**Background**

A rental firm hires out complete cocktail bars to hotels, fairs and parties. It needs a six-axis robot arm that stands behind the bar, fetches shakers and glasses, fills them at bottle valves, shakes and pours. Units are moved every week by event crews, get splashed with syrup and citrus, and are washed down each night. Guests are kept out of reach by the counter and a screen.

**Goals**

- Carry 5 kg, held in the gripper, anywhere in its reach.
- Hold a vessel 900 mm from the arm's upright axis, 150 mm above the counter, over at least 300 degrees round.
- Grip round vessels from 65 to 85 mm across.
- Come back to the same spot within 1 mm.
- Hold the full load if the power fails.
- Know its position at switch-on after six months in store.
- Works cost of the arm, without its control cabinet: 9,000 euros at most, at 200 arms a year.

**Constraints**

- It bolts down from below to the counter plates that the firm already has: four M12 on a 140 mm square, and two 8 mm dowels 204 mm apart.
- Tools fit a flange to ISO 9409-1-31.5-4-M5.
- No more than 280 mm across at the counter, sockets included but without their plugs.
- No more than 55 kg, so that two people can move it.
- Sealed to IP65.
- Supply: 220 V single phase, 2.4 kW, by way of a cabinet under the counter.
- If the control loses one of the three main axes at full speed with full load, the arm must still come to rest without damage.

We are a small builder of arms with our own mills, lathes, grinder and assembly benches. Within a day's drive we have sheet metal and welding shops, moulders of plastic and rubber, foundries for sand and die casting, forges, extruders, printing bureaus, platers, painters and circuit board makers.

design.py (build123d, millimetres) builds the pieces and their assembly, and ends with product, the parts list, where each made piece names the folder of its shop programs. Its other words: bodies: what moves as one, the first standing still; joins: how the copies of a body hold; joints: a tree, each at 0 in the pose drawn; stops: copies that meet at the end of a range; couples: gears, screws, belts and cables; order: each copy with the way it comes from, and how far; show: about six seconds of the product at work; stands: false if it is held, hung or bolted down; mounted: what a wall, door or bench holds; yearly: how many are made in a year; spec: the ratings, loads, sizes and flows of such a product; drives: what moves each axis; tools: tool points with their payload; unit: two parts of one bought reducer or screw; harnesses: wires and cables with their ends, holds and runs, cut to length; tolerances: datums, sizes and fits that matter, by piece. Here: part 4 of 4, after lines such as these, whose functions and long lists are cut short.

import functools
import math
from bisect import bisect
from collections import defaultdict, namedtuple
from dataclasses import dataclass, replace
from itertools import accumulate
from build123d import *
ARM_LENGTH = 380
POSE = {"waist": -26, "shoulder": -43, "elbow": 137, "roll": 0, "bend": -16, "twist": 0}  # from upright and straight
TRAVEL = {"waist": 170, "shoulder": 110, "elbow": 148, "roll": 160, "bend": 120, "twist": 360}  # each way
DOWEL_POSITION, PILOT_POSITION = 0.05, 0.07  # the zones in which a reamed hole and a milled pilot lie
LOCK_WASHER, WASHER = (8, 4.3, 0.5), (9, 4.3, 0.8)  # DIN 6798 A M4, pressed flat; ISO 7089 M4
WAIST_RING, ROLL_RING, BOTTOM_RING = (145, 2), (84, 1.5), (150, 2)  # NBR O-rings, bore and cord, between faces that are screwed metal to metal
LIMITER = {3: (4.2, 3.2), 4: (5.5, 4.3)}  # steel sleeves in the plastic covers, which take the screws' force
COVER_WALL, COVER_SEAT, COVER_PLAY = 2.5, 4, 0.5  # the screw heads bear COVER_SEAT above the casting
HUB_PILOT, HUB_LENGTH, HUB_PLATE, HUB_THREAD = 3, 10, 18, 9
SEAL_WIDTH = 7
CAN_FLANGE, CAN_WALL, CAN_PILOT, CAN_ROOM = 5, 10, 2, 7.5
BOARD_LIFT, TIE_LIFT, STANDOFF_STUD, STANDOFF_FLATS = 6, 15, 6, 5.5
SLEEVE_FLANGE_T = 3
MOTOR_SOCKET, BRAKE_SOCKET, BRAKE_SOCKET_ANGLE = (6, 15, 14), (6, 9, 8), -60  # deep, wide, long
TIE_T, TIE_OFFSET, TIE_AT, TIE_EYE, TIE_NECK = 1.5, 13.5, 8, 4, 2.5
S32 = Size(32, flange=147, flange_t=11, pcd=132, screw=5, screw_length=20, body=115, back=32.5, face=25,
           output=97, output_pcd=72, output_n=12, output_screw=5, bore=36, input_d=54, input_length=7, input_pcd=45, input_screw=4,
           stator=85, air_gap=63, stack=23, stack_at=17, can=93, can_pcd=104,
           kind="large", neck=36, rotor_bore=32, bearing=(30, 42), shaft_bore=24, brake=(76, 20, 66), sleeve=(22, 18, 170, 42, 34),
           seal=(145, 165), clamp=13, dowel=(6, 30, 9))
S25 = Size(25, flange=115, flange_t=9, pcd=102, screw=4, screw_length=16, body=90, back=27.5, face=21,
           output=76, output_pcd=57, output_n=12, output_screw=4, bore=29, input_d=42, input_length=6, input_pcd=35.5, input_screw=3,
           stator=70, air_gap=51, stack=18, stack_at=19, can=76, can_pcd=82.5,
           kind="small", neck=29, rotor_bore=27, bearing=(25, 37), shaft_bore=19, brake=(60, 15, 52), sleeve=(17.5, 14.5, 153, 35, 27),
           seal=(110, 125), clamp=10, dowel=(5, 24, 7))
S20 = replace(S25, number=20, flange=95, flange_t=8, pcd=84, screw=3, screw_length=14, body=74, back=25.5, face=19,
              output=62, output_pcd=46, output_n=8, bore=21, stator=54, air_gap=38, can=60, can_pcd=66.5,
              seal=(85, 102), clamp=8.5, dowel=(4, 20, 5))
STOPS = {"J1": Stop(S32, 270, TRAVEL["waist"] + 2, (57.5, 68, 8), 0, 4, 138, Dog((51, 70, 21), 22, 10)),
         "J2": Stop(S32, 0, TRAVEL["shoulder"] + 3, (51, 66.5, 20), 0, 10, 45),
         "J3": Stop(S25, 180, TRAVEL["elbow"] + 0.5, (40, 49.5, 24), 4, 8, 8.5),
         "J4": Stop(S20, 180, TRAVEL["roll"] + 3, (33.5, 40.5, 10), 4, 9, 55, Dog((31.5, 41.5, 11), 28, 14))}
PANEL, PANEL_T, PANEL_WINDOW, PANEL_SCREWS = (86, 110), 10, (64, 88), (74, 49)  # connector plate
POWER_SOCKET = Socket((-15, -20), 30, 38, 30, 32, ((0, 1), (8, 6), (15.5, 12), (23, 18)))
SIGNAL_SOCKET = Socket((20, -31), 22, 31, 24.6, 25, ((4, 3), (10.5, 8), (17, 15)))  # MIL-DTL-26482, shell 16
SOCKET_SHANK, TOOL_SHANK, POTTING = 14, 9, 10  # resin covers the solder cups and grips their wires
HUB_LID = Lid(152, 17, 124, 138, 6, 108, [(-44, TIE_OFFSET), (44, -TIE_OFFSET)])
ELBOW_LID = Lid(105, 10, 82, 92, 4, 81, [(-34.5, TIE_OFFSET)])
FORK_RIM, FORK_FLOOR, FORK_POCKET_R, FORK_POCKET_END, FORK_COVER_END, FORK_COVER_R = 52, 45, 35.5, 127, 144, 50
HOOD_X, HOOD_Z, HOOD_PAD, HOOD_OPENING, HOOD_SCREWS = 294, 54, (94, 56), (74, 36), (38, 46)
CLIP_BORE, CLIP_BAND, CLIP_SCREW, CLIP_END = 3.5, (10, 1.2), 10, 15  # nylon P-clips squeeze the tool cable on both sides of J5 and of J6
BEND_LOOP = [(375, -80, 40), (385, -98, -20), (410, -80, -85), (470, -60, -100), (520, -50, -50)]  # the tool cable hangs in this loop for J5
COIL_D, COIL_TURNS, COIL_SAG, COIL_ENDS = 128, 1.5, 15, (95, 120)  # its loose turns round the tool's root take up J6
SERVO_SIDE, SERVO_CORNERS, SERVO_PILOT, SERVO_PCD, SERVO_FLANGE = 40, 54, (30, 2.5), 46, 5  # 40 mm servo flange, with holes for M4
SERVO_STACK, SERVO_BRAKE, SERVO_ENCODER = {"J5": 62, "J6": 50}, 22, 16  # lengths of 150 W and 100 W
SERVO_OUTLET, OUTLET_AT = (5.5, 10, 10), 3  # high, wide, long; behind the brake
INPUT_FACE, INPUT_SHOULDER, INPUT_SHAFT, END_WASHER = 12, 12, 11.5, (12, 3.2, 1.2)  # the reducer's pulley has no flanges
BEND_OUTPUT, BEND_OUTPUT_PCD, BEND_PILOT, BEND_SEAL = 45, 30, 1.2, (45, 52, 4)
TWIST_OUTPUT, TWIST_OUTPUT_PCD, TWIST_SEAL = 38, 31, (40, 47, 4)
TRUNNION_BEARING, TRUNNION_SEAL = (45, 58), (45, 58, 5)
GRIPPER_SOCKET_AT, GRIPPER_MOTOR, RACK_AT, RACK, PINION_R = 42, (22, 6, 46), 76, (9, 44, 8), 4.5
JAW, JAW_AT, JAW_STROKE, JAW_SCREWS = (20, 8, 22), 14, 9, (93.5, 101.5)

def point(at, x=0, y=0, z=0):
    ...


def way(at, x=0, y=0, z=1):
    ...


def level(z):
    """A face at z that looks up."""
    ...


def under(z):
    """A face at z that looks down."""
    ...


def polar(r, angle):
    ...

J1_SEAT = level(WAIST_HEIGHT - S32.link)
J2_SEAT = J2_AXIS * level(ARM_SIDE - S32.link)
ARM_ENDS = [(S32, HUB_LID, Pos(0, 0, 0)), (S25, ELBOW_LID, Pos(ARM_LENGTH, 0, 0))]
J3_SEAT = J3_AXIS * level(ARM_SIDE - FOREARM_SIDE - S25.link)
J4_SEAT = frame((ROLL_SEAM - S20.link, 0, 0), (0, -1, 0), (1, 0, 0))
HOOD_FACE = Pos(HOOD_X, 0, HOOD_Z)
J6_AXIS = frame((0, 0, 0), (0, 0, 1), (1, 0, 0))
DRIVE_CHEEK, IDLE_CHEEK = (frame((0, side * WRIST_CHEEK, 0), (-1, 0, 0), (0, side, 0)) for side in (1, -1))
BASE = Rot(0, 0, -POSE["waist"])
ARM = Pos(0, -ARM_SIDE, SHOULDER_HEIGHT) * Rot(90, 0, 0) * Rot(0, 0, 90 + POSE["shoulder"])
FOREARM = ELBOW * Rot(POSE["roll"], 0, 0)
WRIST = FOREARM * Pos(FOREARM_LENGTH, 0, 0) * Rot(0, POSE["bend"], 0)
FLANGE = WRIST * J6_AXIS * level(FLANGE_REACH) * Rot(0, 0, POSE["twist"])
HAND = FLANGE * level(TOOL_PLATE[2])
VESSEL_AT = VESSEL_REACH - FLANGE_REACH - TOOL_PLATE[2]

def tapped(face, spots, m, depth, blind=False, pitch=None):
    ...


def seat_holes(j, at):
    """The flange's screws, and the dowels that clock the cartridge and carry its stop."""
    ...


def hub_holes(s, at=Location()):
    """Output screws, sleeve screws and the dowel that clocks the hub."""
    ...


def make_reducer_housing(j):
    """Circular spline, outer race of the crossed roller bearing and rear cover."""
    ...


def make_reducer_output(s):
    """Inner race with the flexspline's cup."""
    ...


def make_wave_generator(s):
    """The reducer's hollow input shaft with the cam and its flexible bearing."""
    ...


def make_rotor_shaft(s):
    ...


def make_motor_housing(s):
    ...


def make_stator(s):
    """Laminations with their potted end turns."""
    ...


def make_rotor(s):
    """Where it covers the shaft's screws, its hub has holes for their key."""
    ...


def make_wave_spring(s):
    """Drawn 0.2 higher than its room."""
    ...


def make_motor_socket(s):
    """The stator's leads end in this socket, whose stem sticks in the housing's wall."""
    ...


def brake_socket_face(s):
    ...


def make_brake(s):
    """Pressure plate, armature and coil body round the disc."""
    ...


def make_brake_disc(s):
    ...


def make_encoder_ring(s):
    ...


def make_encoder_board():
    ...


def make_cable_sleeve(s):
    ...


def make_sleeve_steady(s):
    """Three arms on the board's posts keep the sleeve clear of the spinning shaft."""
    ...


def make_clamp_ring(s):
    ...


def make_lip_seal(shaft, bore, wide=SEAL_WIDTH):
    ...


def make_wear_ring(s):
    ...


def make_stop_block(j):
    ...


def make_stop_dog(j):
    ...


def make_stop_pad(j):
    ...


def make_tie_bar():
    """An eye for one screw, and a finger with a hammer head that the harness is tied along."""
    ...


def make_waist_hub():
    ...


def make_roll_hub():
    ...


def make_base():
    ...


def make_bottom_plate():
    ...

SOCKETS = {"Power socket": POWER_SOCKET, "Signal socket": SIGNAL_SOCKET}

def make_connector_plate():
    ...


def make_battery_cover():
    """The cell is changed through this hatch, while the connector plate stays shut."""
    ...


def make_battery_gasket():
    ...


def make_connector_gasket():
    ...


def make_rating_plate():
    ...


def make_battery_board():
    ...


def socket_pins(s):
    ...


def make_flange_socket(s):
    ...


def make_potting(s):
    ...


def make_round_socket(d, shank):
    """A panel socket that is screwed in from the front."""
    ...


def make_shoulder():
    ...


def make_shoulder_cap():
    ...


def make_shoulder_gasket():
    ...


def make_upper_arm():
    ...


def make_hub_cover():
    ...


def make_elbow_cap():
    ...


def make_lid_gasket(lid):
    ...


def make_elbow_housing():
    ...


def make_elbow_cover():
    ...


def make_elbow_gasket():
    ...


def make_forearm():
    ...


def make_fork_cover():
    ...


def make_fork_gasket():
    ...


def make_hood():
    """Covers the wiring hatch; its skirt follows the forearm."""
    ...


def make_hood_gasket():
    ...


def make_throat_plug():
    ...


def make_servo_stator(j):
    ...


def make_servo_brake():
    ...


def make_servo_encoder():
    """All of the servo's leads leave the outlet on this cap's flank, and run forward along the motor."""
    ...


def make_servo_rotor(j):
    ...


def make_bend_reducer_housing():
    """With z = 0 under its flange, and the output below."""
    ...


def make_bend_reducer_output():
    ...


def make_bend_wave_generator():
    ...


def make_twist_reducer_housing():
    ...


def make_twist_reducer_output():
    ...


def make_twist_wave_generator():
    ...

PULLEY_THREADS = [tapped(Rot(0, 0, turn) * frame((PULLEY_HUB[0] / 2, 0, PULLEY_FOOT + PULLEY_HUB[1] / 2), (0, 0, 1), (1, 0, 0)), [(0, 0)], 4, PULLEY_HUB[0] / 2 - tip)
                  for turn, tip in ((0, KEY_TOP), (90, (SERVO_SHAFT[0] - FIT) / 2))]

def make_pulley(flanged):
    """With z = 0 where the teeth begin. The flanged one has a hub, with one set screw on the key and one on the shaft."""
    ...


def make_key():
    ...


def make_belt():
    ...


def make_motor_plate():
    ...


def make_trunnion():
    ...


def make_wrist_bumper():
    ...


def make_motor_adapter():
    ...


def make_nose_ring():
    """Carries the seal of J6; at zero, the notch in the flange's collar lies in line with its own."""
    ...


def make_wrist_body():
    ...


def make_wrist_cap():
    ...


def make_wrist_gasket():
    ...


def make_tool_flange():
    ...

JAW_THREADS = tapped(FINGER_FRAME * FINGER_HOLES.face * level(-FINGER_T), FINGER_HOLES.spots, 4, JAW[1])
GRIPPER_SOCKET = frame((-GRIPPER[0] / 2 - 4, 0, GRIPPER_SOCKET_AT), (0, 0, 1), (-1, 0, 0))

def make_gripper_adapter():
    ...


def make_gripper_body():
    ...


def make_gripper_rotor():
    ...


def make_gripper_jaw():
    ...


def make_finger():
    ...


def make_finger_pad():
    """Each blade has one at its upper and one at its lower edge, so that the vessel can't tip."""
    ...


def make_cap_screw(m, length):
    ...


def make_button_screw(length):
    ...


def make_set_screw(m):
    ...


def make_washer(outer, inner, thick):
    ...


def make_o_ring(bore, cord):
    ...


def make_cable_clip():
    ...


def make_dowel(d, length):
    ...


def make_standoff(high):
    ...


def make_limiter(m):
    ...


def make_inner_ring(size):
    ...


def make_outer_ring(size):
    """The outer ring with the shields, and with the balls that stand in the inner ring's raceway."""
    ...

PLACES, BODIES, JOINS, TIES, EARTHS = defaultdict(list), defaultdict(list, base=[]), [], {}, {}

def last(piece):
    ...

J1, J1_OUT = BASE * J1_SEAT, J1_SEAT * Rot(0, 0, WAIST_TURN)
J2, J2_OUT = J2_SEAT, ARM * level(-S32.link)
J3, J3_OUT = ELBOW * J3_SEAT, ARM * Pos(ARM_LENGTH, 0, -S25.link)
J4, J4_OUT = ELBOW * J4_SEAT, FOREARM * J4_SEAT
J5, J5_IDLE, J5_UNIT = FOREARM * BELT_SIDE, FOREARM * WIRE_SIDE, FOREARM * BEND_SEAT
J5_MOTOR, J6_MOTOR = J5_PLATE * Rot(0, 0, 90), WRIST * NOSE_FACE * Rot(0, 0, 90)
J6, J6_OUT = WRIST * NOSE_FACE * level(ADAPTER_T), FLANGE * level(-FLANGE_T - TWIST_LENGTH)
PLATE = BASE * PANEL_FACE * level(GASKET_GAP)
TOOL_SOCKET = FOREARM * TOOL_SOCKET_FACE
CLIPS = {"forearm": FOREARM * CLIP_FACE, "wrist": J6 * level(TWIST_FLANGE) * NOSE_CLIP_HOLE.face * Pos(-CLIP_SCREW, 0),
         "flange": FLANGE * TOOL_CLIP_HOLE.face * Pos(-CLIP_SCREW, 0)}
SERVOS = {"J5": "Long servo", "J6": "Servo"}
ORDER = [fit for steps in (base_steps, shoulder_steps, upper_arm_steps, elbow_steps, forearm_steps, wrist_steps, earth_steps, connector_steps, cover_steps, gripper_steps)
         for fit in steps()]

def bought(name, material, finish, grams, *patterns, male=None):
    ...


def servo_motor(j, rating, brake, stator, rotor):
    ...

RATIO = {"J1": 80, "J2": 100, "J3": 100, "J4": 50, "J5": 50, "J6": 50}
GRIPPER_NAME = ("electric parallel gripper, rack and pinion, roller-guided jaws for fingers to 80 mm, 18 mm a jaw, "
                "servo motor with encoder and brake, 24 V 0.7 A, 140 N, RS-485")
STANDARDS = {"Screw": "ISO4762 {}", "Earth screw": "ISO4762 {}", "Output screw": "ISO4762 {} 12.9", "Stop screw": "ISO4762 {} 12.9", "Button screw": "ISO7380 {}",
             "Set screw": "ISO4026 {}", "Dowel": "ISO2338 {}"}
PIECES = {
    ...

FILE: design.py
    **servo_motor("J5", "150 W, 0.48 N m, 1.6 A", "0.48 N m", 370, 135),
    **servo_motor("J6", "100 W, 0.32 N m, 1.1 A, oil seal on the shaft", "0.35 N m", 290, 110),  # its face closes the reducer's grease room
    "Pulley": bought("timing pulley HTD 3M, 32 teeth, 9 mm belt, bore 8, keyway, with flanges and hub", "steel C45", "blackened steel", 76, *PULLEY_THREADS),
    "Input pulley": bought("timing pulley HTD 3M, 32 teeth, 9 mm belt, bore 8, keyway, plain", "steel C45", "blackened steel", 53),
    "Timing belt": {**bought("timing belt HTD 3M, 3 mm pitch, 9 wide, endless, 300 long, 100 teeth", "rubber", "black rubber", 6.5), "flexible": True},
    "Gripper body": bought(GRIPPER_NAME, "aluminium", "#303032 anodised", 420),
    "Gripper rotor": bought(GRIPPER_NAME, "steel", "bright steel", 120),
    "Gripper jaw": bought(GRIPPER_NAME, "stainless steel", "stainless steel", 50, JAW_THREADS),
    "Power socket": bought("circular power socket M32, 37 pins with solder cups, 400 V 8 A, leading earth pin joined to the shell, square flange with gasket, IP67",
                           "zinc", "nickel", 70),
    "Signal socket": bought("circular bayonet socket, shell 16, 26 pins with solder cups, 60 V 5 A, square flange with gasket, IP67", "aluminium", "nickel", 30),
    **{f"{name} potting": bought("two-part polyurethane potting resin, V0", "polyurethane resin", "black plastic", grams) for name, grams in zip(SOCKETS, (9, 5))},
    "Tool socket": bought("panel socket M8 B, 5 pins, 30 V 3 A, IP67 with its O-ring, with flying leads", "brass", "nickel", 7, male=(8, 1, TOOL_SHANK)),
    "Throat plug": bought("sealing end cap 55 x 7, NBR on steel", "rubber NBR", "black rubber", 20),
    **{f"Lip seal {shaft}": bought(f"rotary lip seal {shaft} x {bore} x {wide}, NBR", "rubber NBR", "black rubber", g)
       for shaft, bore, wide, g in ((*S32.seal, SEAL_WIDTH, 55), (*S25.seal, SEAL_WIDTH, 35), (*S20.seal, SEAL_WIDTH, 28), (*TRUNNION_SEAL, 8), (*TWIST_SEAL, 3))},
    **{f"O-ring {bore}": {"bought": f"ORING {bore}x{cord}"} for bore, cord in (WAIST_RING, ROLL_RING, BOTTOM_RING)},
    **{f"Limiter M{m}": bought(f"split compression limiter {outer} x {inner} x {COVER_SEAT}", "stainless steel", "stainless steel", 0.07 * m) for m, (outer, inner) in LIMITER.items()},
    **{f"Standoff {high}": bought(f"brass spacer post M3, {high} high, with stud", "brass", "brass", 0.4 + 0.2 * high,
                                  tapped(level(high), [(0, 0)], 3, 5.2), male=(3, 0.5, STANDOFF_STUD)) for high in (BOARD_LIFT, TIE_LIFT)},
    **{f"Bearing 6805 {part} ring": {"bought": "BEARING 6805"} for part in ("inner", "outer")},
    **{f"Bearing 6806 {part} ring": bought("ball bearing 6806-2Z, 30 x 42 x 7", "bearing steel", "bright steel", g) for part, g in (("inner", 10), ("outer", 16))},
    **{f"Bearing 6809 {part} ring": bought("sealed ball bearing 6809-2RS, 45 x 58 x 7", "bearing steel", "bright steel", g) for part, g in (("inner", 15), ("outer", 25))},
    **{name: {"bought": STANDARDS[kind].format(size)} for name in PLACES for kind, _, size in [name.rpartition(" ")] if kind in STANDARDS},
    "Earth lock washer": bought("serrated lock washer DIN 6798 A M4", "spring steel", "zinc steel", 0.15),
    "Cable clip": {**bought("nylon P-clip 3.5 mm, 10 wide, M4, black", "PA6", "black plastic", 0.55), "flexible": True},
    "Washer": {"bought": "ISO7089 M4"},
    "End washer": bought("shaft end washer 12 x 3.2 x 1.2", "steel C45", "zinc steel", 1),
    "Key": bought("parallel key DIN6885 A 3 x 3 x 10, steel C45", "steel C45", "bright steel", 0.66),
}


def doweled(*seats):
    """A pilot and its dowel holes are cut in one set-up, and held close to each other; a seat is its face, the pilot's diameter and the holes."""
    face, d, first = seats[0]
    between_holes = polar(math.hypot(*first.spots[0]), 7.5)
    return {"general": "ISO 2768-mK", "datums": [point(face, *between_holes), point(face, d / 2, 0, -HUB_PILOT / 2)],
            "features": [*({"at": point(seat, z=-HUB_PILOT / 2), "d": bore, "size": "H7", "position": PILOT_POSITION} for seat, bore, _ in seats),
                         *({"at": point(holes.face, *spot, -holes.depth / 2), "size": "H7", "position": DOWEL_POSITION}
                           for _, _, holes in seats for spot in holes.spots)]}


def flange_seat(j, at):
    return at, STOPS[j].size.body, seat_holes(j, at)[1]


def output_seat(s, at=Location()):
    return at * level(s.face), s.output, hub_holes(s, at)[2]


TOLERANCES = {"Base": doweled(flange_seat("J1", J1_SEAT)), "Shoulder": doweled(flange_seat("J2", J2_SEAT)),
              "Elbow housing": doweled(flange_seat("J3", J3_SEAT), flange_seat("J4", J4_SEAT)),
              "Upper arm": doweled(*(output_seat(s, at * level(-s.link)) for s, _, at in ARM_ENDS)),
              "Waist hub": doweled(output_seat(S32)), "Roll hub": doweled(output_seat(S20))}


# ================================================================ joints and drives
def hinge(name, on, moves, at):
    limits = {"range": [-TRAVEL[name] - POSE[name], TRAVEL[name] - POSE[name]]} if name in TRAVEL else {}
    return {"name": name, "type": "hinge", "on": on, "moves": moves, "at": point(at), "axis": way(at), **limits}


def jaw_slide(name, moves, side):
    return {"name": name, "type": "slide", "on": "flange", "moves": moves, "at": point(HAND, z=RACK_AT), "axis": way(HAND, 0, side, 0), "range": [-JAW_STROKE, JAW_STROKE]}


def geared(j, joint, follows, sense=-1):
    return {"follows": follows, "drive": joint, "ratio": sense * RATIO[j], "between": [f"{j} wave generator-1", f"{j} reducer output-1"], "unit": True}


def drive(joint, motor, rated, peak, speed):
    return {"joint": joint, "by": [motor.format("stator"), motor.format("rotor")], "rated": rated, "peak": peak, "speed": speed, "brake": True}


# ================================================================ wiring
# The cabinet feeds the arm through two sockets; its stop circuit takes the torque off all six stages and drops the brake outputs.
# Each stage guards its motor against overload by the current's square over time.
# A separate watch listens on the encoder pairs of J1 to J3, and opens the stop circuit when an axis strays from its commanded path.
#   power socket:  six servo stages, 220 V, each with three phases and an earth core of its own: J1 and J2 4.4 A (13 A peak, AWG20),
#                  J3 2.6 A (8 A, AWG22), J4 and J5 1.6 A (5 A, AWG24), J6 1.1 A (3.3 A, AWG24); six brake outputs, 24 V 0.5 A (AWG26);
#                  the castings' earth, with a jumper across each joint
#   signal socket: 5 V 0.4 A for the six encoders, by way of the battery board, which adds the 3.6 V backup rail and reports its voltage;
#                  a screened RS-485 pair from each encoder to its own stage; 24 V 0.7 A and a screened pair for the gripper;
#                  every screen has its own pin in each plug, and is earthed in the cabinet
# The harnesses part under the hub cover, the hood and the far fork cover. Their plugs are small enough to pass the sleeves one by one.
# The motors' 220 V, the encoders' 5 V and the tool's 24 V have plugs of different families, and no two pairs in one room have the same housing.
PHASES = {"J1": ("AWG20", 4.4), "J2": ("AWG20", 4.4), "J3": ("AWG22", 2.6), "J4": ("AWG24", 1.6), "J5": ("AWG24", 1.6), "J6": ("AWG24", 1.1)}
CARTRIDGES = {"J1": (S32, J1, 1, 1), "J2": (S32, J2, 2, 2), "J3": (S25, J3, 1, 1), "J4": (S20, J4, 1, 2)}  # size, seat, copy of the motor, of the brake
PAIR = {"kind": "2x0.08 screened twisted pair robot cable with drain wire", "d": 1.9}
Plug = namedtuple("Plug", "kind y z inward onward")  # where a pair of plugs lies in its room, and the free lengths of its two sides
HUB_PLUGS = {"J3 power": Plug("Mini-Fit 2x3", 27, 49, 90, 75), "J4 power": Plug("Micro-Fit 2x5", 27, 36, 85, 70),
             "J5 power": Plug("Micro-Fit 2x4", 43, 47, 105, 85), "J6 power": Plug("Micro-Fit 2x3", 43, 36, 100, 80),
             "J3 encoder": Plug("DF11 2x6", -29, 50, 100, 85), "J4 encoder": Plug("DF11 2x5", -29, 42, 95, 80),
             "J5 encoder": Plug("DF11 2x4", -43, 45, 110, 85), "J6 encoder": Plug("DF11 2x3", -43, 37, 105, 80), "tool": Plug("JST PA 5", -29, 34, 90, 75)}
HOOD_PLUGS = {"J5 power": Plug("Micro-Fit 2x3", 8, 76, 50, 50), "J5 encoder": Plug("DF11 2x3", -2.5, 78, 50, 50), "tool": Plug("JST PA 5", -14, 77, 50, 110)}
FORK_PLUGS = {"J6 power": Plug("Micro-Fit 2x3", -11, 17, 55, 95), "J6 encoder": Plug("DF11 2x3", 0, 17, 65, 80)}
PARTINGS = {"hub": ("upper arm", ARM * Pos(-14, 0), HUB_PLUGS, 1), "hood": ("forearm", FOREARM * Pos(HOOD_X - 2, 0), HOOD_PLUGS, -1),
            "fork": ("forearm", J5_IDLE * Pos(90, 0), FORK_PLUGS, 1)}  # the last number: the way along x in which the wiring goes on


def socket(on, plug, at):
    return {"on": on, "by": plug, "at": point(at), "out": way(at), "row": way(at, 0, 1, 0)}


def cups(name):
    """The wires of a panel socket's solder cups, where they leave the potting."""
    at = PLATE * Pos(*SOCKETS[name].at, PANEL_T) * under(-SOCKET_SHANK - POTTING)
    return {"on": last(name), "drawn": last(f"{name} potting"), "by": "solder", "at": point(at), "out": way(at),
            "pins": {str(k): point(at, x, y) for k, (x, y) in enumerate(socket_pins(SOCKETS[name]), 1)}}


def lugs(*names):
    return {name: {"on": screw, "by": "ring M4", "at": point(face, z=LOCK_WASHER[2]), "out": way(face, 1, 0, 0), "row": way(face)}
            for name in names for screw, face in [EARTHS[name]]}


def inline(parting, name, mate, onward):
    """One half of a pair of plugs; onward if its wires lead toward the tool."""
    body, at, plugs, sense = PARTINGS[parting]
    end, plug = f"{parting} {name}", plugs[name]
    return {end: {"body": body, "by": plug.kind, "at": point(at, 0, plug.y, plug.z), "out": way(at, sense if onward else -sense, 0, 0),
                  "row": way(at, 0, 1, 0), "mates": f"{mate}.{end}"}}


def cartridge_ends(j):
    s, at, motor, brake = CARTRIDGES[j]
    mouth = at * Pos(s.can / 2 + MOTOR_SOCKET[0] / 2, 0) * under(s.stack_end - (CAN_ROOM + MOTOR_SOCKET[2]) / 2)
    ends = {f"{j} motor": socket(f"Motor socket {s.stator}-{motor}", "Micro-Fit 4", mouth),
            f"{j} brake": socket(f"Brake {s.kind}-{brake}", "JST PH 2", at * level(s.can_end) * brake_socket_face(s))}
    if j == "J3":  # they lie deep in the barrel, and are plugged before the cartridge goes in
        ends = {name: {**end, "after": end["on"]} for name, end in ends.items()}
    return {**ends, f"{j} encoder": {"board": f"Encoder board-{j[1]}", "ref": "J1"}}


def servo_end(j, at):
    outlet = at * Pos((SERVO_SIDE + SERVO_OUTLET[0]) / 2, 0, -SERVO_STACK[j] - SERVO_BRAKE - OUTLET_AT)
    return {"servo": {**socket(f"{SERVOS[j]} encoder-1", "lead", outlet), "pitch": 0.8}}


def ties(**bundles):
    """Cable ties on the tie bars' fingers; a bundle lies under its bar if its size is negative."""
    return {name: {"tie": TIES[name][0], "at": point(TIES[name][1], TIE_AT, TIE_OFFSET, d / 2 + TIE_T * (d > 0)), "along": way(TIES[name][1], 1, 0, 0)}
            for name, d in bundles.items()}


def pins(end, first=1, count=6):
    return [f"{end}.{first + k}" for k in range(count)]


def motor_wires(j, start, end):
    size, amps = PHASES[j]
    cores = [*((f"{j}_{phase}", f"{size} PTFE flex 600 V {colour}", amps) for phase, colour in zip("UVW", ("brown", "black", "grey"))),
             ("PE", f"{size} PTFE flex 600 V green-yellow"), *((f"{j}_BRAKE{pole}", f"AWG26 PTFE flex 600 V {colour}", 0.45) for pole, colour in zip("+-", ("yellow", "blue")))]
    return [[net, a, b, *wire] for (net, *wire), a, b in zip(cores, start, end)]


def supply_wires(name, start, end):
    rails = ((("+24V", "AWG24 PTFE flex red", 0.7), ("0V", "AWG24 PTFE flex blue", 0.7)) if name == "tool" else
             (("+5V", "AWG28 PTFE flex red", 0.06), ("GND", "AWG28 PTFE flex black", 0.06), ("VBAT", "AWG28 PTFE flex orange", 0.001)))
    return [[net, a, b, *wire] for (net, *wire), a, b in zip(rails, start, end)]


def pair(name, start, end, first=(4, 4), board=False):
    """A screened pair; the screen, A and B lie on three pins in a row at both ends."""
    nets = [f"{name.split()[0].upper()}_{core}" + f">{core}" * board for core in ("SCREEN", "A", "B")]
    return {**PAIR, "from": start, "to": end,
            "cores": [[net, str(first[0] + k), str(first[1] + k), colour, 0.05] for k, (net, colour) in enumerate(zip(nets, ("screen", "white", "green")))]}


def link(name, start, end):
    """The wires and the pair of one plug, from one end to the next; a cartridge's own name stands for its sockets."""
    j = name.split()[0]
    if "power" in name:
        return motor_wires(j, pins(start), pins(f"{j} motor", 1, 4) + pins(f"{j} brake", 1, 2) if end == name and j in CARTRIDGES else pins(end)), []
    return supply_wires(name, pins(start), pins(end)), [pair(name, start, end, (3, 3) if name == "tool" else (4, 4), board=end == name and j in CARTRIDGES)]


def servo_links(j, parting):
    power, encoder = f"{parting} {j} power", f"{parting} {j} encoder"
    return [(motor_wires(j, pins(power), pins("servo")) + supply_wires(j, pins(encoder), pins("servo", 7)), [pair(j, encoder, "servo", (4, 10))])]


def jumper(start, end, size="AWG16"):
    return ["PE", f"{start}.1", f"{end}.1", f"{size} PTFE flex green-yellow"]


def through(s, at):
    """The rear and the front mouth of a cartridge's sleeve."""
    return [point(at, z=s.plate - s.sleeve[2]), point(at, z=s.plate + SLEEVE_FLANGE_T)]


def branches(j, *lengths):
    """From a cartridge's tie bar to its motor, brake and encoder."""
    s, at, _, _ = CARTRIDGES[j]
    ways = (("motor", s.can / 2 + 8, 0, -8), ("brake", 42, -24, -20), ("encoder", 48, 22, -32))
    return [[j, length, point(at, x, y, s.brake_end + z), f"{j} {end}"] for length, (end, x, y, z) in zip(lengths, ways)]


def harness(name, ends, holds, runs, links, *wires):
    return {"name": name, "after": "Connector gasket-1", "ends": {end: words for some in ends for end, words in some.items()}, "holds": holds, "runs": runs,
            "wires": [*wires, *(wire for some, _ in links for wire in some)], "cables": [cable for _, some in links for cable in some]}


def base_harness():
    ends = [{"power": cups("Power socket"), "signal": cups("Signal socket"), "battery": {"board": "Battery board-1", "ref": "J1"}},
            lugs("base earth in", "base earth out", "shoulder earth in", "shoulder earth out", "arm earth in"),
            cartridge_ends("J1"), cartridge_ends("J2"), *(inline("hub", name, "Elbow", False) for name in HUB_PLUGS)]
    links = [(supply_wires("tool", pins("signal", 22), pins("hub tool")), [pair("tool", "signal", "hub tool", (24, 3))])]
    for k, j in enumerate(PHASES):
        own = f"{j} power" not in HUB_PLUGS
        motor, encoder = (pins(f"{j} motor", 1, 4) + pins(f"{j} brake", 1, 2), f"{j} encoder") if own else (pins(f"hub {j} power"), f"hub {j} encoder")
        links.append((motor_wires(j, pins("power", 2 + 6 * k), motor) + supply_wires(j, pins("battery", 4 + 3 * k), pins(encoder)),
                      [pair(j, "signal", encoder, (4 + 3 * k, 4), own)]))
    feed = [[net, f"signal.{n}", f"battery.{n}", f"AWG24 PTFE flex {colour}", amps]
            for n, (net, colour, amps) in enumerate((("+5V", "red", 0.4), ("GND", "black", 0.4), ("CELL_SENSE", "violet", 0.001)), 1)]
    runs = [["power", 125, point(BASE, 62, -34, 46), "J1"],
            ["signal", 125, point(BASE, 62, 40, 40), "J1"],
            ["battery", 145, point(BASE, 62, 22, 80), point(BASE, 62, 26, 40), "J1"],
            ["base earth in", 110, point(BASE, 45, -35, 14), "J1"],
            ["base earth out", 95, point(BASE, 45, -30, 14), "J1"],
            *branches("J1", 70, 80, 75), *branches("J2", 75, 80, 105),
            ["J1", 359, *through(S32, J1), "J2"],
            ["J2", 65, "shoulder earth in"],
            ["J2", 75, "shoulder earth out"],
            ["J2", 275, *through(S32, J2), "hub"],
            ["hub", 115, point(ARM, -55, -42, 29), "arm earth in"],
            *(["hub", p.inward, point(ARM, -56 - abs(p.y) / 2, p.y / 2, p.z), f"hub {name}"] for name, p in HUB_PLUGS.items())]
    return harness("Base", ends, ties(J1=-13, J2=-11, hub=10), runs, links, *feed, jumper("power", "base earth in"),
                   jumper("base earth out", "shoulder earth in"), jumper("shoulder earth out", "arm earth in"))


def elbow_harness():
    onward = {**{name: f"hood {name}" for name in HOOD_PLUGS}, **{name: f"fork {name}" for name in FORK_PLUGS}}
    ends = [*(inline("hub", name, "Base", True) for name in HUB_PLUGS), lugs("arm earth out", "elbow earth in", "elbow earth out", "fork earth in"),
            cartridge_ends("J3"), cartridge_ends("J4"), *(inline("hood", name, "Tool leads" if name == "tool" else "J5 leads", False) for name in HOOD_PLUGS),
            *(inline("fork", name, "J6 leads", False) for name in FORK_PLUGS)]
    runs = [*([f"hub {name}", p.onward, "arm"] for name, p in HUB_PLUGS.items()),
            ["arm earth out", 65, "arm"],
            {"via": ["arm", 288, point(ARM, ARM_LENGTH / 2, 14, 32), "cap"], "cover": "braid"},
            ["cap", 250, *through(S25, J3)[::-1], "J3"],
            *branches("J3", 62, 75, 75),
            ["J3", 75, "J4 motor"],
            ["J3", 80, "J4 brake"],
            ["J3", 55, "J4 encoder"],
            ["J3", 45, "elbow earth in"],
            ["J3", 75, "elbow earth out"],
            ["J3", 300, *through(S20, J4), "hood"],
            *(["hood", p.inward, point(FOREARM, HOOD_X + 16, p.y / 2 - 2, 64), f"hood {name}"] for name, p in HOOD_PLUGS.items()),
            {"via": ["hood", 150, point(FOREARM, 306, -18, 20), point(J5_IDLE, 114, -8, -4), "prong"], "cover": "braid"},
            ["prong", 65, "fork earth in"],
            *(["prong", p.inward, point(J5_IDLE, 51, p.y / 2 - 12, 13), f"fork {name}"] for name, p in FORK_PLUGS.items())]
    return harness("Elbow", ends, ties(arm=10, cap=10, J3=-10, hood=7.5, prong=5), runs, [link(name, f"hub {name}", onward.get(name, name)) for name in HUB_PLUGS],
                   jumper("arm earth out", "elbow earth in"), jumper("elbow earth out", "fork earth in"))


def bend_leads():
    plugs = {name: HOOD_PLUGS[name] for name in ("J5 power", "J5 encoder")}
    split_at = {"body": "forearm", "at": point(FOREARM * HOOD_FACE, -18, -6, -10), "along": way(FOREARM * Rot(0, -25, 0))}
    runs = [{"via": ["servo", 75, point(FOREARM, 305, -14, 22), "split"], "cover": "braid"}, *(["split", p.onward, f"hood {name}"] for name, p in plugs.items())]
    return harness("J5 leads", [servo_end("J5", J5_MOTOR), *(inline("hood", name, "Elbow", True) for name in plugs)], {"split": split_at}, runs, servo_links("J5", "hood"))


def twist_leads():
    """Tied to the trunnion, they turn with the wrist; a loose coil round the axis, like a helical spring, takes up the travel of J5."""
    coil = [point(J5_IDLE, *polar(24, 90 - 60 * k), 9 + 1.6 * k) for k in range(7)]
    runs = [["servo", 103, point(WRIST * IDLE_CHEEK, z=2), point(WRIST * IDLE_CHEEK, -22, -6, 27), "wrist"],
            ["wrist earth in", 70, point(WRIST * IDLE_CHEEK, -22, -10, 24), "wrist"],
            {"via": ["wrist", 215, *coil, "fork"], "cover": "braid"},
            ["fork", 30, "fork earth out"],
            *(["fork", p.onward, point(J5_IDLE, 108 - p.y / 2, 12 + p.y / 2, p.z), f"fork {name}"] for name, p in FORK_PLUGS.items())]
    return harness("J6 leads", [servo_end("J6", J6_MOTOR), lugs("fork earth out", "wrist earth in"), *(inline("fork", name, "Elbow", True) for name in FORK_PLUGS)],
                   ties(wrist=5, fork=5), runs, servo_links("J6", "fork"), jumper("fork earth out", "wrist earth in", "AWG18"))


def tool_leads():
    """The socket is screwed in with its leads loose; their five contacts then click into the housing."""
    plug = {end: {**words, "fitted_in_place": True} for end, words in inline("hood", "tool", "Elbow", True).items()}
    runs = [["tool", HOOD_PLUGS["tool"].onward, point(FOREARM, HOOD_X - 25, -11, 50), "hood tool"]]
    return harness("Tool leads", [plug, {"tool": {**socket("Tool socket-1", "lead", TOOL_SOCKET * under(-TOOL_SHANK)), "pitch": 1}}], {}, runs,
                   [(supply_wires("tool", pins("hood tool"), pins("tool")), [pair("tool", "hood tool", "tool", (3, 3))])])


def tool_coil():
    """Points on the tool cable's turns, from the wrist's far side over the top."""
    n, (start, end) = round(6 * COIL_TURNS) + 1, COIL_ENDS
    return [point(WRIST * J6_AXIS * Pos(-COIL_SAG, 0), *polar(COIL_D / 2, 90 - 360 * COIL_TURNS * k / n), start + (end - start) * k / n) for k in range(1, n)]


HARNESSES = [
    base_harness(), elbow_harness(), bend_leads(), twist_leads(), tool_leads(),
    {"name": "Tool cable",
     "ends": {"arm": {"on": "Tool socket-1", "by": "M8 5", "at": point(TOOL_SOCKET, z=8), "out": way(TOOL_SOCKET), "exit": way(FOREARM * Rot(0, -30, 0), 1, 0, 0)},
              "gripper": {"on": "Gripper body-1", "by": "M8 5", "at": point(HAND * GRIPPER_SOCKET), "out": way(HAND * GRIPPER_SOCKET), "exit": way(HAND * Rot(-30, 0, 0), 0, -1, 0)}},
     "holds": {f"{body} clip": {"by": f"Cable clip-{k}", "at": point(at, z=CLIP_BORE / 2 + CLIP_BAND[1]), "along": way(at, 0, -1, 0)}
               for k, (body, at) in enumerate(CLIPS.items(), 1)},
     "runs": [["arm", 130, point(FOREARM, 300, -68, 45), point(FOREARM, 330, -44, 60), "forearm clip", 410, *(point(FOREARM, *at) for at in BEND_LOOP),
               "wrist clip", 620, *tool_coil(), "flange clip", 150, point(HAND, -35, -50, 8), point(HAND, -45, -60, 45), "gripper"]],
     "cables": [{"kind": "2x2x0.14 screened twisted pair robot cable black", "d": 3.9, "from": "arm", "to": "gripper",
                 "cores": [[net, str(n), str(n), colour, amps] for n, (net, colour, amps) in enumerate(
                     (("+24V", "brown", 0.7), ("0V", "blue", 0.7), ("TOOL_SCREEN", "screen", 0.05), ("TOOL_A", "white", 0.05), ("TOOL_B", "green", 0.05)), 1)]}]},
]


def copies(name, piece):
    return [at * piece for at in PLACES[name]]


if __name__ == "__main__":
    assembly = Compound(children=[
        *copies("Base", make_base()),  # Base
        *copies("Shoulder", make_shoulder()),  # Shoulder
        *copies("Upper arm", make_upper_arm()),  # Upper arm
        *copies("Elbow housing", make_elbow_housing()),  # Elbow housing
        *copies("Forearm", make_forearm()),  # Forearm
        *copies("Wrist body", make_wrist_body()),  # Wrist body
        *copies("Shoulder cap", make_shoulder_cap()),  # Shoulder cap
        *copies("Elbow cover", make_elbow_cover()),  # Elbow cover
        *copies("Fork cover", make_fork_cover()),  # Fork cover
        *copies("Hood", make_hood()),  # Hood
        *copies("Hub cover", make_hub_cover()),  # Hub cover
        *copies("Elbow cap", make_elbow_cap()),  # Elbow cap
        *copies("Roll hub", make_roll_hub()),  # Roll hub
        *copies("Waist hub", make_waist_hub()),  # Waist hub
        *copies("Wrist cap", make_wrist_cap()),  # Wrist cap
        *copies("Motor adapter", make_motor_adapter()),  # Motor adapter
        *copies("Nose ring", make_nose_ring()),  # Nose ring
        *copies("Motor housing 32", make_motor_housing(S32)),  # Motor housing 32
        *copies("Motor housing 25", make_motor_housing(S25)),  # Motor housing 25
        *copies("Motor housing 20", make_motor_housing(S20)),  # Motor housing 20
        *copies("Finger", make_finger()),  # Finger
        *copies("Gripper adapter", make_gripper_adapter()),  # Gripper adapter
        *copies("Rating plate", make_rating_plate()),  # Rating plate
        *copies("Connector plate", make_connector_plate()),  # Connector plate
        *copies("Rotor shaft large", make_rotor_shaft(S32)),  # Rotor shaft large
        *copies("Rotor shaft small", make_rotor_shaft(S25)),  # Rotor shaft small
        *copies("J1 stop block", make_stop_block("J1")),  # J1 stop block
        *copies("J2 stop block", make_stop_block("J2")),  # J2 stop block
        *copies("J3 stop block", make_stop_block("J3")),  # J3 stop block
        *copies("J4 stop block", make_stop_block("J4")),  # J4 stop block
        *copies("J1 stop dog", make_stop_dog("J1")),  # J1 stop dog
        *copies("J4 stop dog", make_stop_dog("J4")),  # J4 stop dog
        *copies("J1 stop pad", make_stop_pad("J1")),  # J1 stop pad
        *copies("J2 stop pad", make_stop_pad("J2")),  # J2 stop pad
        *copies("J3 stop pad", make_stop_pad("J3")),  # J3 stop pad
        *copies("J4 stop pad", make_stop_pad("J4")),  # J4 stop pad
        *copies("Wrist bumper", make_wrist_bumper()),  # Wrist bumper
        *copies("Wear ring 145", make_wear_ring(S32)),  # Wear ring 145
        *copies("Wear ring 110", make_wear_ring(S25)),  # Wear ring 110
        *copies("Trunnion", make_trunnion()),  # Trunnion
        *copies("Tool flange", make_tool_flange()),  # Tool flange
        *copies("Tie bar", make_tie_bar()),  # Tie bar
        *copies("Motor plate", make_motor_plate()),  # Motor plate
        *copies("Bottom plate", make_bottom_plate()),  # Bottom plate
        *copies("Battery cover", make_battery_cover()),  # Battery cover
        *copies("Sleeve steady large", make_sleeve_steady(S32)),  # Sleeve steady large
        *copies("Sleeve steady small", make_sleeve_steady(S25)),  # Sleeve steady small
        *copies("Clamp ring 32", make_clamp_ring(S32)),  # Clamp ring 32
        *copies("Clamp ring 25", make_clamp_ring(S25)),  # Clamp ring 25
        *copies("Clamp ring 20", make_clamp_ring(S20)),  # Clamp ring 20
        *copies("Cable sleeve large", make_cable_sleeve(S32)),  # Cable sleeve large
        *copies("Cable sleeve small", make_cable_sleeve(S25)),  # Cable sleeve small
        *copies("Battery gasket", make_battery_gasket()),  # Battery gasket
        *copies("Connector gasket", make_connector_gasket()),  # Connector gasket
        *copies("Shoulder gasket", make_shoulder_gasket()),  # Shoulder gasket
        *copies("Hub gasket", make_lid_gasket(HUB_LID)),  # Hub gasket
        *copies("Cap gasket", make_lid_gasket(ELBOW_LID)),  # Cap gasket
        *copies("Elbow gasket", make_elbow_gasket()),  # Elbow gasket
        *copies("Fork gasket", make_fork_gasket()),  # Fork gasket
        *copies("Hood gasket", make_hood_gasket()),  # Hood gasket
        *copies("Wrist gasket", make_wrist_gasket()),  # Wrist gasket
        *copies("Finger pad", make_finger_pad()),  # Finger pad
        *copies("Encoder board", make_encoder_board()),  # Encoder board
        *copies("Battery board", make_battery_board()),  # Battery board
        *copies("J1 reducer housing", make_reducer_housing("J1")),  # J1 reducer housing
        *copies("J1 reducer output", make_reducer_output(S32)),  # J1 reducer output
        *copies("J1 wave generator", make_wave_generator(S32)),  # J1 wave generator
        *copies("J2 reducer housing", make_reducer_housing("J2")),  # J2 reducer housing
        *copies("J2 reducer output", make_reducer_output(S32)),  # J2 reducer output
        *copies("J2 wave generator", make_wave_generator(S32)),  # J2 wave generator
        *copies("J3 reducer housing", make_reducer_housing("J3")),  # J3 reducer housing
        *copies("J3 reducer output", make_reducer_output(S25)),  # J3 reducer output
        *copies("J3 wave generator", make_wave_generator(S25)),  # J3 wave generator
        *copies("J4 reducer housing", make_reducer_housing("J4")),  # J4 reducer housing
        *copies("J4 reducer output", make_reducer_output(S20)),  # J4 reducer output
        *copies("J4 wave generator", make_wave_generator(S20)),  # J4 wave generator
        *copies("J5 reducer housing", make_bend_reducer_housing()),  # J5 reducer housing
        *copies("J5 reducer output", make_bend_reducer_output()),  # J5 reducer output
        *copies("J5 wave generator", make_bend_wave_generator()),  # J5 wave generator
        *copies("J5 reducer seal", make_lip_seal(*BEND_SEAL)),  # J5 reducer seal
        *copies("J6 reducer housing", make_twist_reducer_housing()),  # J6 reducer housing
        *copies("J6 reducer output", make_twist_reducer_output()),  # J6 reducer output
        *copies("J6 wave generator", make_twist_wave_generator()),  # J6 wave generator
        *copies("Motor stator 85", make_stator(S32)),  # Motor stator 85
        *copies("Motor rotor 85", make_rotor(S32)),  # Motor rotor 85
        *copies("Motor socket 85", make_motor_socket(S32)),  # Motor socket 85
        *copies("Motor stator 70", make_stator(S25)),  # Motor stator 70
        *copies("Motor rotor 70", make_rotor(S25)),  # Motor rotor 70
        *copies("Motor socket 70", make_motor_socket(S25)),  # Motor socket 70
        *copies("Motor stator 54", make_stator(S20)),  # Motor stator 54
        *copies("Motor rotor 54", make_rotor(S20)),  # Motor rotor 54
        *copies("Motor socket 54", make_motor_socket(S20)),  # Motor socket 54
        *copies("Brake large", make_brake(S32)),  # Brake large
        *copies("Brake disc large", make_brake_disc(S32)),  # Brake disc large
        *copies("Encoder ring large", make_encoder_ring(S32)),  # Encoder ring large
        *copies("Wave spring large", make_wave_spring(S32)),  # Wave spring large

        *copies("Brake small", make_brake(S25)),  # Brake small
        *copies("Brake disc small", make_brake_disc(S25)),  # Brake disc small
        *copies("Encoder ring small", make_encoder_ring(S25)),  # Encoder ring small
        *copies("Wave spring small", make_wave_spring(S25)),  # Wave spring small
        *copies("Servo stator", make_servo_stator("J6")),  # Servo stator
        *copies("Servo rotor", make_servo_rotor("J6")),  # Servo rotor
        *copies("Servo brake", make_servo_brake()),  # Servo brake
        *copies("Servo encoder", make_servo_encoder()),  # Servo encoder
        *copies("Long servo stator", make_servo_stator("J5")),  # Long servo stator
        *copies("Long servo rotor", make_servo_rotor("J5")),  # Long servo rotor
        *copies("Long servo brake", make_servo_brake()),  # Long servo brake
        *copies("Long servo encoder", make_servo_encoder()),  # Long servo encoder
        *copies("Pulley", make_pulley(flanged=True)),  # Pulley
        *copies("Input pulley", make_pulley(flanged=False)),  # Input pulley
        *copies("Timing belt", make_belt()),  # Timing belt
        *copies("Gripper body", make_gripper_body()),  # Gripper body
        *copies("Gripper rotor", make_gripper_rotor()),  # Gripper rotor
        *copies("Gripper jaw", make_gripper_jaw()),  # Gripper jaw
        *copies("Power socket", make_flange_socket(POWER_SOCKET)),  # Power socket
        *copies("Signal socket", make_flange_socket(SIGNAL_SOCKET)),  # Signal socket
        *copies("Power socket potting", make_potting(POWER_SOCKET)),  # Power socket potting
        *copies("Signal socket potting", make_potting(SIGNAL_SOCKET)),  # Signal socket potting
        *copies("Tool socket", make_round_socket(8, TOOL_SHANK)),  # Tool socket
        *copies("Throat plug", make_throat_plug()),  # Throat plug
        *copies("Lip seal 145", make_lip_seal(*S32.seal)),  # Lip seal 145
        *copies("Lip seal 110", make_lip_seal(*S25.seal)),  # Lip seal 110
        *copies("Lip seal 85", make_lip_seal(*S20.seal)),  # Lip seal 85
        *copies("Lip seal 45", make_lip_seal(*TRUNNION_SEAL)),  # Lip seal 45
        *copies("Lip seal 40", make_lip_seal(*TWIST_SEAL)),  # Lip seal 40
        *copies("O-ring 145", make_o_ring(*WAIST_RING)),  # O-ring 145
        *copies("O-ring 84", make_o_ring(*ROLL_RING)),  # O-ring 84
        *copies("O-ring 150", make_o_ring(*BOTTOM_RING)),  # O-ring 150
        *copies("Limiter M3", make_limiter(3)),  # Limiter M3
        *copies("Limiter M4", make_limiter(4)),  # Limiter M4
        *copies("Standoff 6", make_standoff(BOARD_LIFT)),  # Standoff 6
        *copies("Standoff 15", make_standoff(TIE_LIFT)),  # Standoff 15
        *copies("Bearing 6805 inner ring", make_inner_ring(S25.bearing)),  # Bearing 6805 inner ring
        *copies("Bearing 6805 outer ring", make_outer_ring(S25.bearing)),  # Bearing 6805 outer ring
        *copies("Bearing 6806 inner ring", make_inner_ring(S32.bearing)),  # Bearing 6806 inner ring
        *copies("Bearing 6806 outer ring", make_outer_ring(S32.bearing)),  # Bearing 6806 outer ring
        *copies("Bearing 6809 inner ring", make_inner_ring(TRUNNION_BEARING)),  # Bearing 6809 inner ring
        *copies("Bearing 6809 outer ring", make_outer_ring(TRUNNION_BEARING)),  # Bearing 6809 outer ring
        *copies("Screw M3x6", make_cap_screw(3, 6)),  # Screw M3x6
        *copies("Screw M3x8", make_cap_screw(3, 8)),  # Screw M3x8
        *copies("Screw M3x10", make_cap_screw(3, 10)),  # Screw M3x10
        *copies("Screw M3x12", make_cap_screw(3, 12)),  # Screw M3x12
        *copies("Screw M3x14", make_cap_screw(3, 14)),  # Screw M3x14
        *copies("Screw M3x20", make_cap_screw(3, 20)),  # Screw M3x20
        *copies("Screw M3x25", make_cap_screw(3, 25)),  # Screw M3x25
        *copies("Screw M3x40", make_cap_screw(3, 40)),  # Screw M3x40
        *copies("Screw M4x10", make_cap_screw(4, 10)),  # Screw M4x10
        *copies("Screw M4x12", make_cap_screw(4, 12)),  # Screw M4x12
        *copies("Screw M4x16", make_cap_screw(4, 16)),  # Screw M4x16
        *copies("Screw M5x12", make_cap_screw(5, 12)),  # Screw M5x12
        *copies("Screw M5x20", make_cap_screw(5, 20)),  # Screw M5x20
        *copies("Earth screw M4x6", make_cap_screw(4, 6)),  # Earth screw M4x6
        *copies("Output screw M4x30", make_cap_screw(4, 30)),  # Output screw M4x30
        *copies("Output screw M5x30", make_cap_screw(5, 30)),  # Output screw M5x30
        *copies("Stop screw M3x18", make_cap_screw(3, 18)),  # Stop screw M3x18
        *copies("Stop screw M4x20", make_cap_screw(4, 20)),  # Stop screw M4x20
        *copies("Stop screw M5x25", make_cap_screw(5, 25)),  # Stop screw M5x25
        *copies("Button screw M4x10", make_button_screw(10)),  # Button screw M4x10
        *copies("Button screw M4x20", make_button_screw(20)),  # Button screw M4x20
        *copies("Dowel 3x8", make_dowel(3, 8)),  # Dowel 3x8
        *copies("Dowel 4x20", make_dowel(4, 20)),  # Dowel 4x20
        *copies("Dowel 5x12", make_dowel(5, 12)),  # Dowel 5x12
        *copies("Dowel 5x20", make_dowel(5, 20)),  # Dowel 5x20
        *copies("Dowel 5x24", make_dowel(5, 24)),  # Dowel 5x24
        *copies("Dowel 6x30", make_dowel(6, 30)),  # Dowel 6x30
        *copies("Earth lock washer", make_washer(*LOCK_WASHER)),  # Earth lock washer
        *copies("Cable clip", make_cable_clip()),  # Cable clip
        *copies("Washer", make_washer(*WASHER)),  # Washer
        *copies("End washer", make_washer(*END_WASHER)),  # End washer
        *copies("Key", make_key()),  # Key
        *copies("Set screw M3x4", make_set_screw(3)),  # Set screw M3x4
        *copies("Set screw M4x5", make_set_screw(4)),  # Set screw M4x5
    ])

product = {
    "name": "Six-axis robot bartender arm",
    "yearly": 200,
    "pieces": PIECES,
    "bodies": dict(BODIES),
    "joins": JOINS,
    "joints": [
        hinge("waist", "base", "shoulder", J1), hinge("shoulder", "shoulder", "upper arm", J2), hinge("elbow", "upper arm", "elbow", J3),
        hinge("roll", "elbow", "forearm", J4), hinge("bend", "forearm", "wrist", J5 * level(-FORK_FLOOR)), hinge("twist", "wrist", "flange", FLANGE),
        hinge("J1 rotor", "base", "J1 rotor", J1), hinge("J2 rotor", "shoulder", "J2 rotor", J2), hinge("J3 rotor", "elbow", "J3 rotor", J3),
        hinge("J4 rotor", "elbow", "J4 rotor", J4), hinge("J5 input", "forearm", "J5 input", J5), hinge("J5 rotor", "forearm", "J5 rotor", J5_MOTOR),
        hinge("J6 rotor", "wrist", "J6 rotor", J6), hinge("gripper rotor", "flange", "gripper rotor", HAND),
        jaw_slide("grip", "left jaw", 1), jaw_slide("right jaw", "right jaw", -1),
    ],
    "couples": [
        geared("J1", "waist", "J1 rotor"), geared("J2", "shoulder", "J2 rotor"), geared("J3", "elbow", "J3 rotor", sense=1),
        geared("J4", "roll", "J4 rotor"), geared("J5", "bend", "J5 input"), geared("J6", "twist", "J6 rotor"),
        {"follows": "J5 rotor", "drive": "J5 input", "between": ["Pulley-1", "Input pulley-1"], "belt": "Timing belt-1"},
        {"follows": "gripper rotor", "drive": "grip", "ratio": math.degrees(1 / PINION_R), "between": ["Gripper rotor-1", "Gripper jaw-1"], "unit": True},
        {"follows": "right jaw", "drive": "gripper rotor", "ratio": math.radians(PINION_R), "between": ["Gripper jaw-2", "Gripper rotor-1"], "unit": True},
    ],
    "stops": [{"joint": joint, "at": end, "between": [f"Gripper jaw-{k}", "Gripper body-1"]}
              for k, joint in enumerate(("grip", "right jaw"), 1) for end in (-JAW_STROKE, JAW_STROKE)],
    "drives": [  # rated: the motor's torque through a gear of 70% at most, and no more than the gear's own rating
        drive("waist", "Motor {} 85-1", 118, 304, 360), drive("shoulder", "Motor {} 85-2", 165, 400, 285), drive("elbow", "Motor {} 70-1", 80, 190, 330),
        drive("roll", "Motor {} 54-1", 22, 56, 458), drive("bend", "Long servo {}-1", 16, 39, 720), drive("twist", "Servo {}-1", 11, 23, 720),
        {"joint": "grip", "by": ["Gripper body-1", "Gripper rotor-1"], "rated": 140, "peak": 140, "speed": 50, "brake": True},
    ],
    "tools": [{"on": "Gripper body-1", "at": point(HAND, z=VESSEL_AT), "payload_kg": 5}],
    "harnesses": HARNESSES,
    "order": ORDER,
    "tolerances": TOLERANCES,
    "show": [
        {"move": {"waist": -50, "shoulder": 75, "elbow": -45, "bend": -18, "grip": 7}, "seconds": 1.2},  # reach for the shaker
        {"move": {"grip": 0}, "seconds": 0.4},
        {"move": {"waist": 30, "shoulder": 40, "elbow": -95, "bend": 67}, "seconds": 1.2},  # up to a bottle's valve
        {"move": {"waist": 70, "shoulder": 25, "elbow": -40, "roll": 70, "bend": 50}, "seconds": 0.7},  # shake
        {"move": {"elbow": -15, "roll": -70, "bend": -20}, "seconds": 0.5},
        {"move": {"waist": 125, "shoulder": 70, "elbow": -55, "roll": 0, "bend": -3}, "seconds": 0.9},  # over the glass
        {"move": {"twist": 120}, "seconds": 0.8},  # pour
        {"move": {"waist": 0, "shoulder": 0, "elbow": 0, "bend": 0, "twist": 0}, "seconds": 1.3},
    ],
    "stands": False,
    "mounted": ["Base-1"],
    "spec": {"grams": 46000, "volts": 220, "watts": 2400, "ip": 65, "mates": [["Tool flange-1", "PCD 31.5"]]},
}
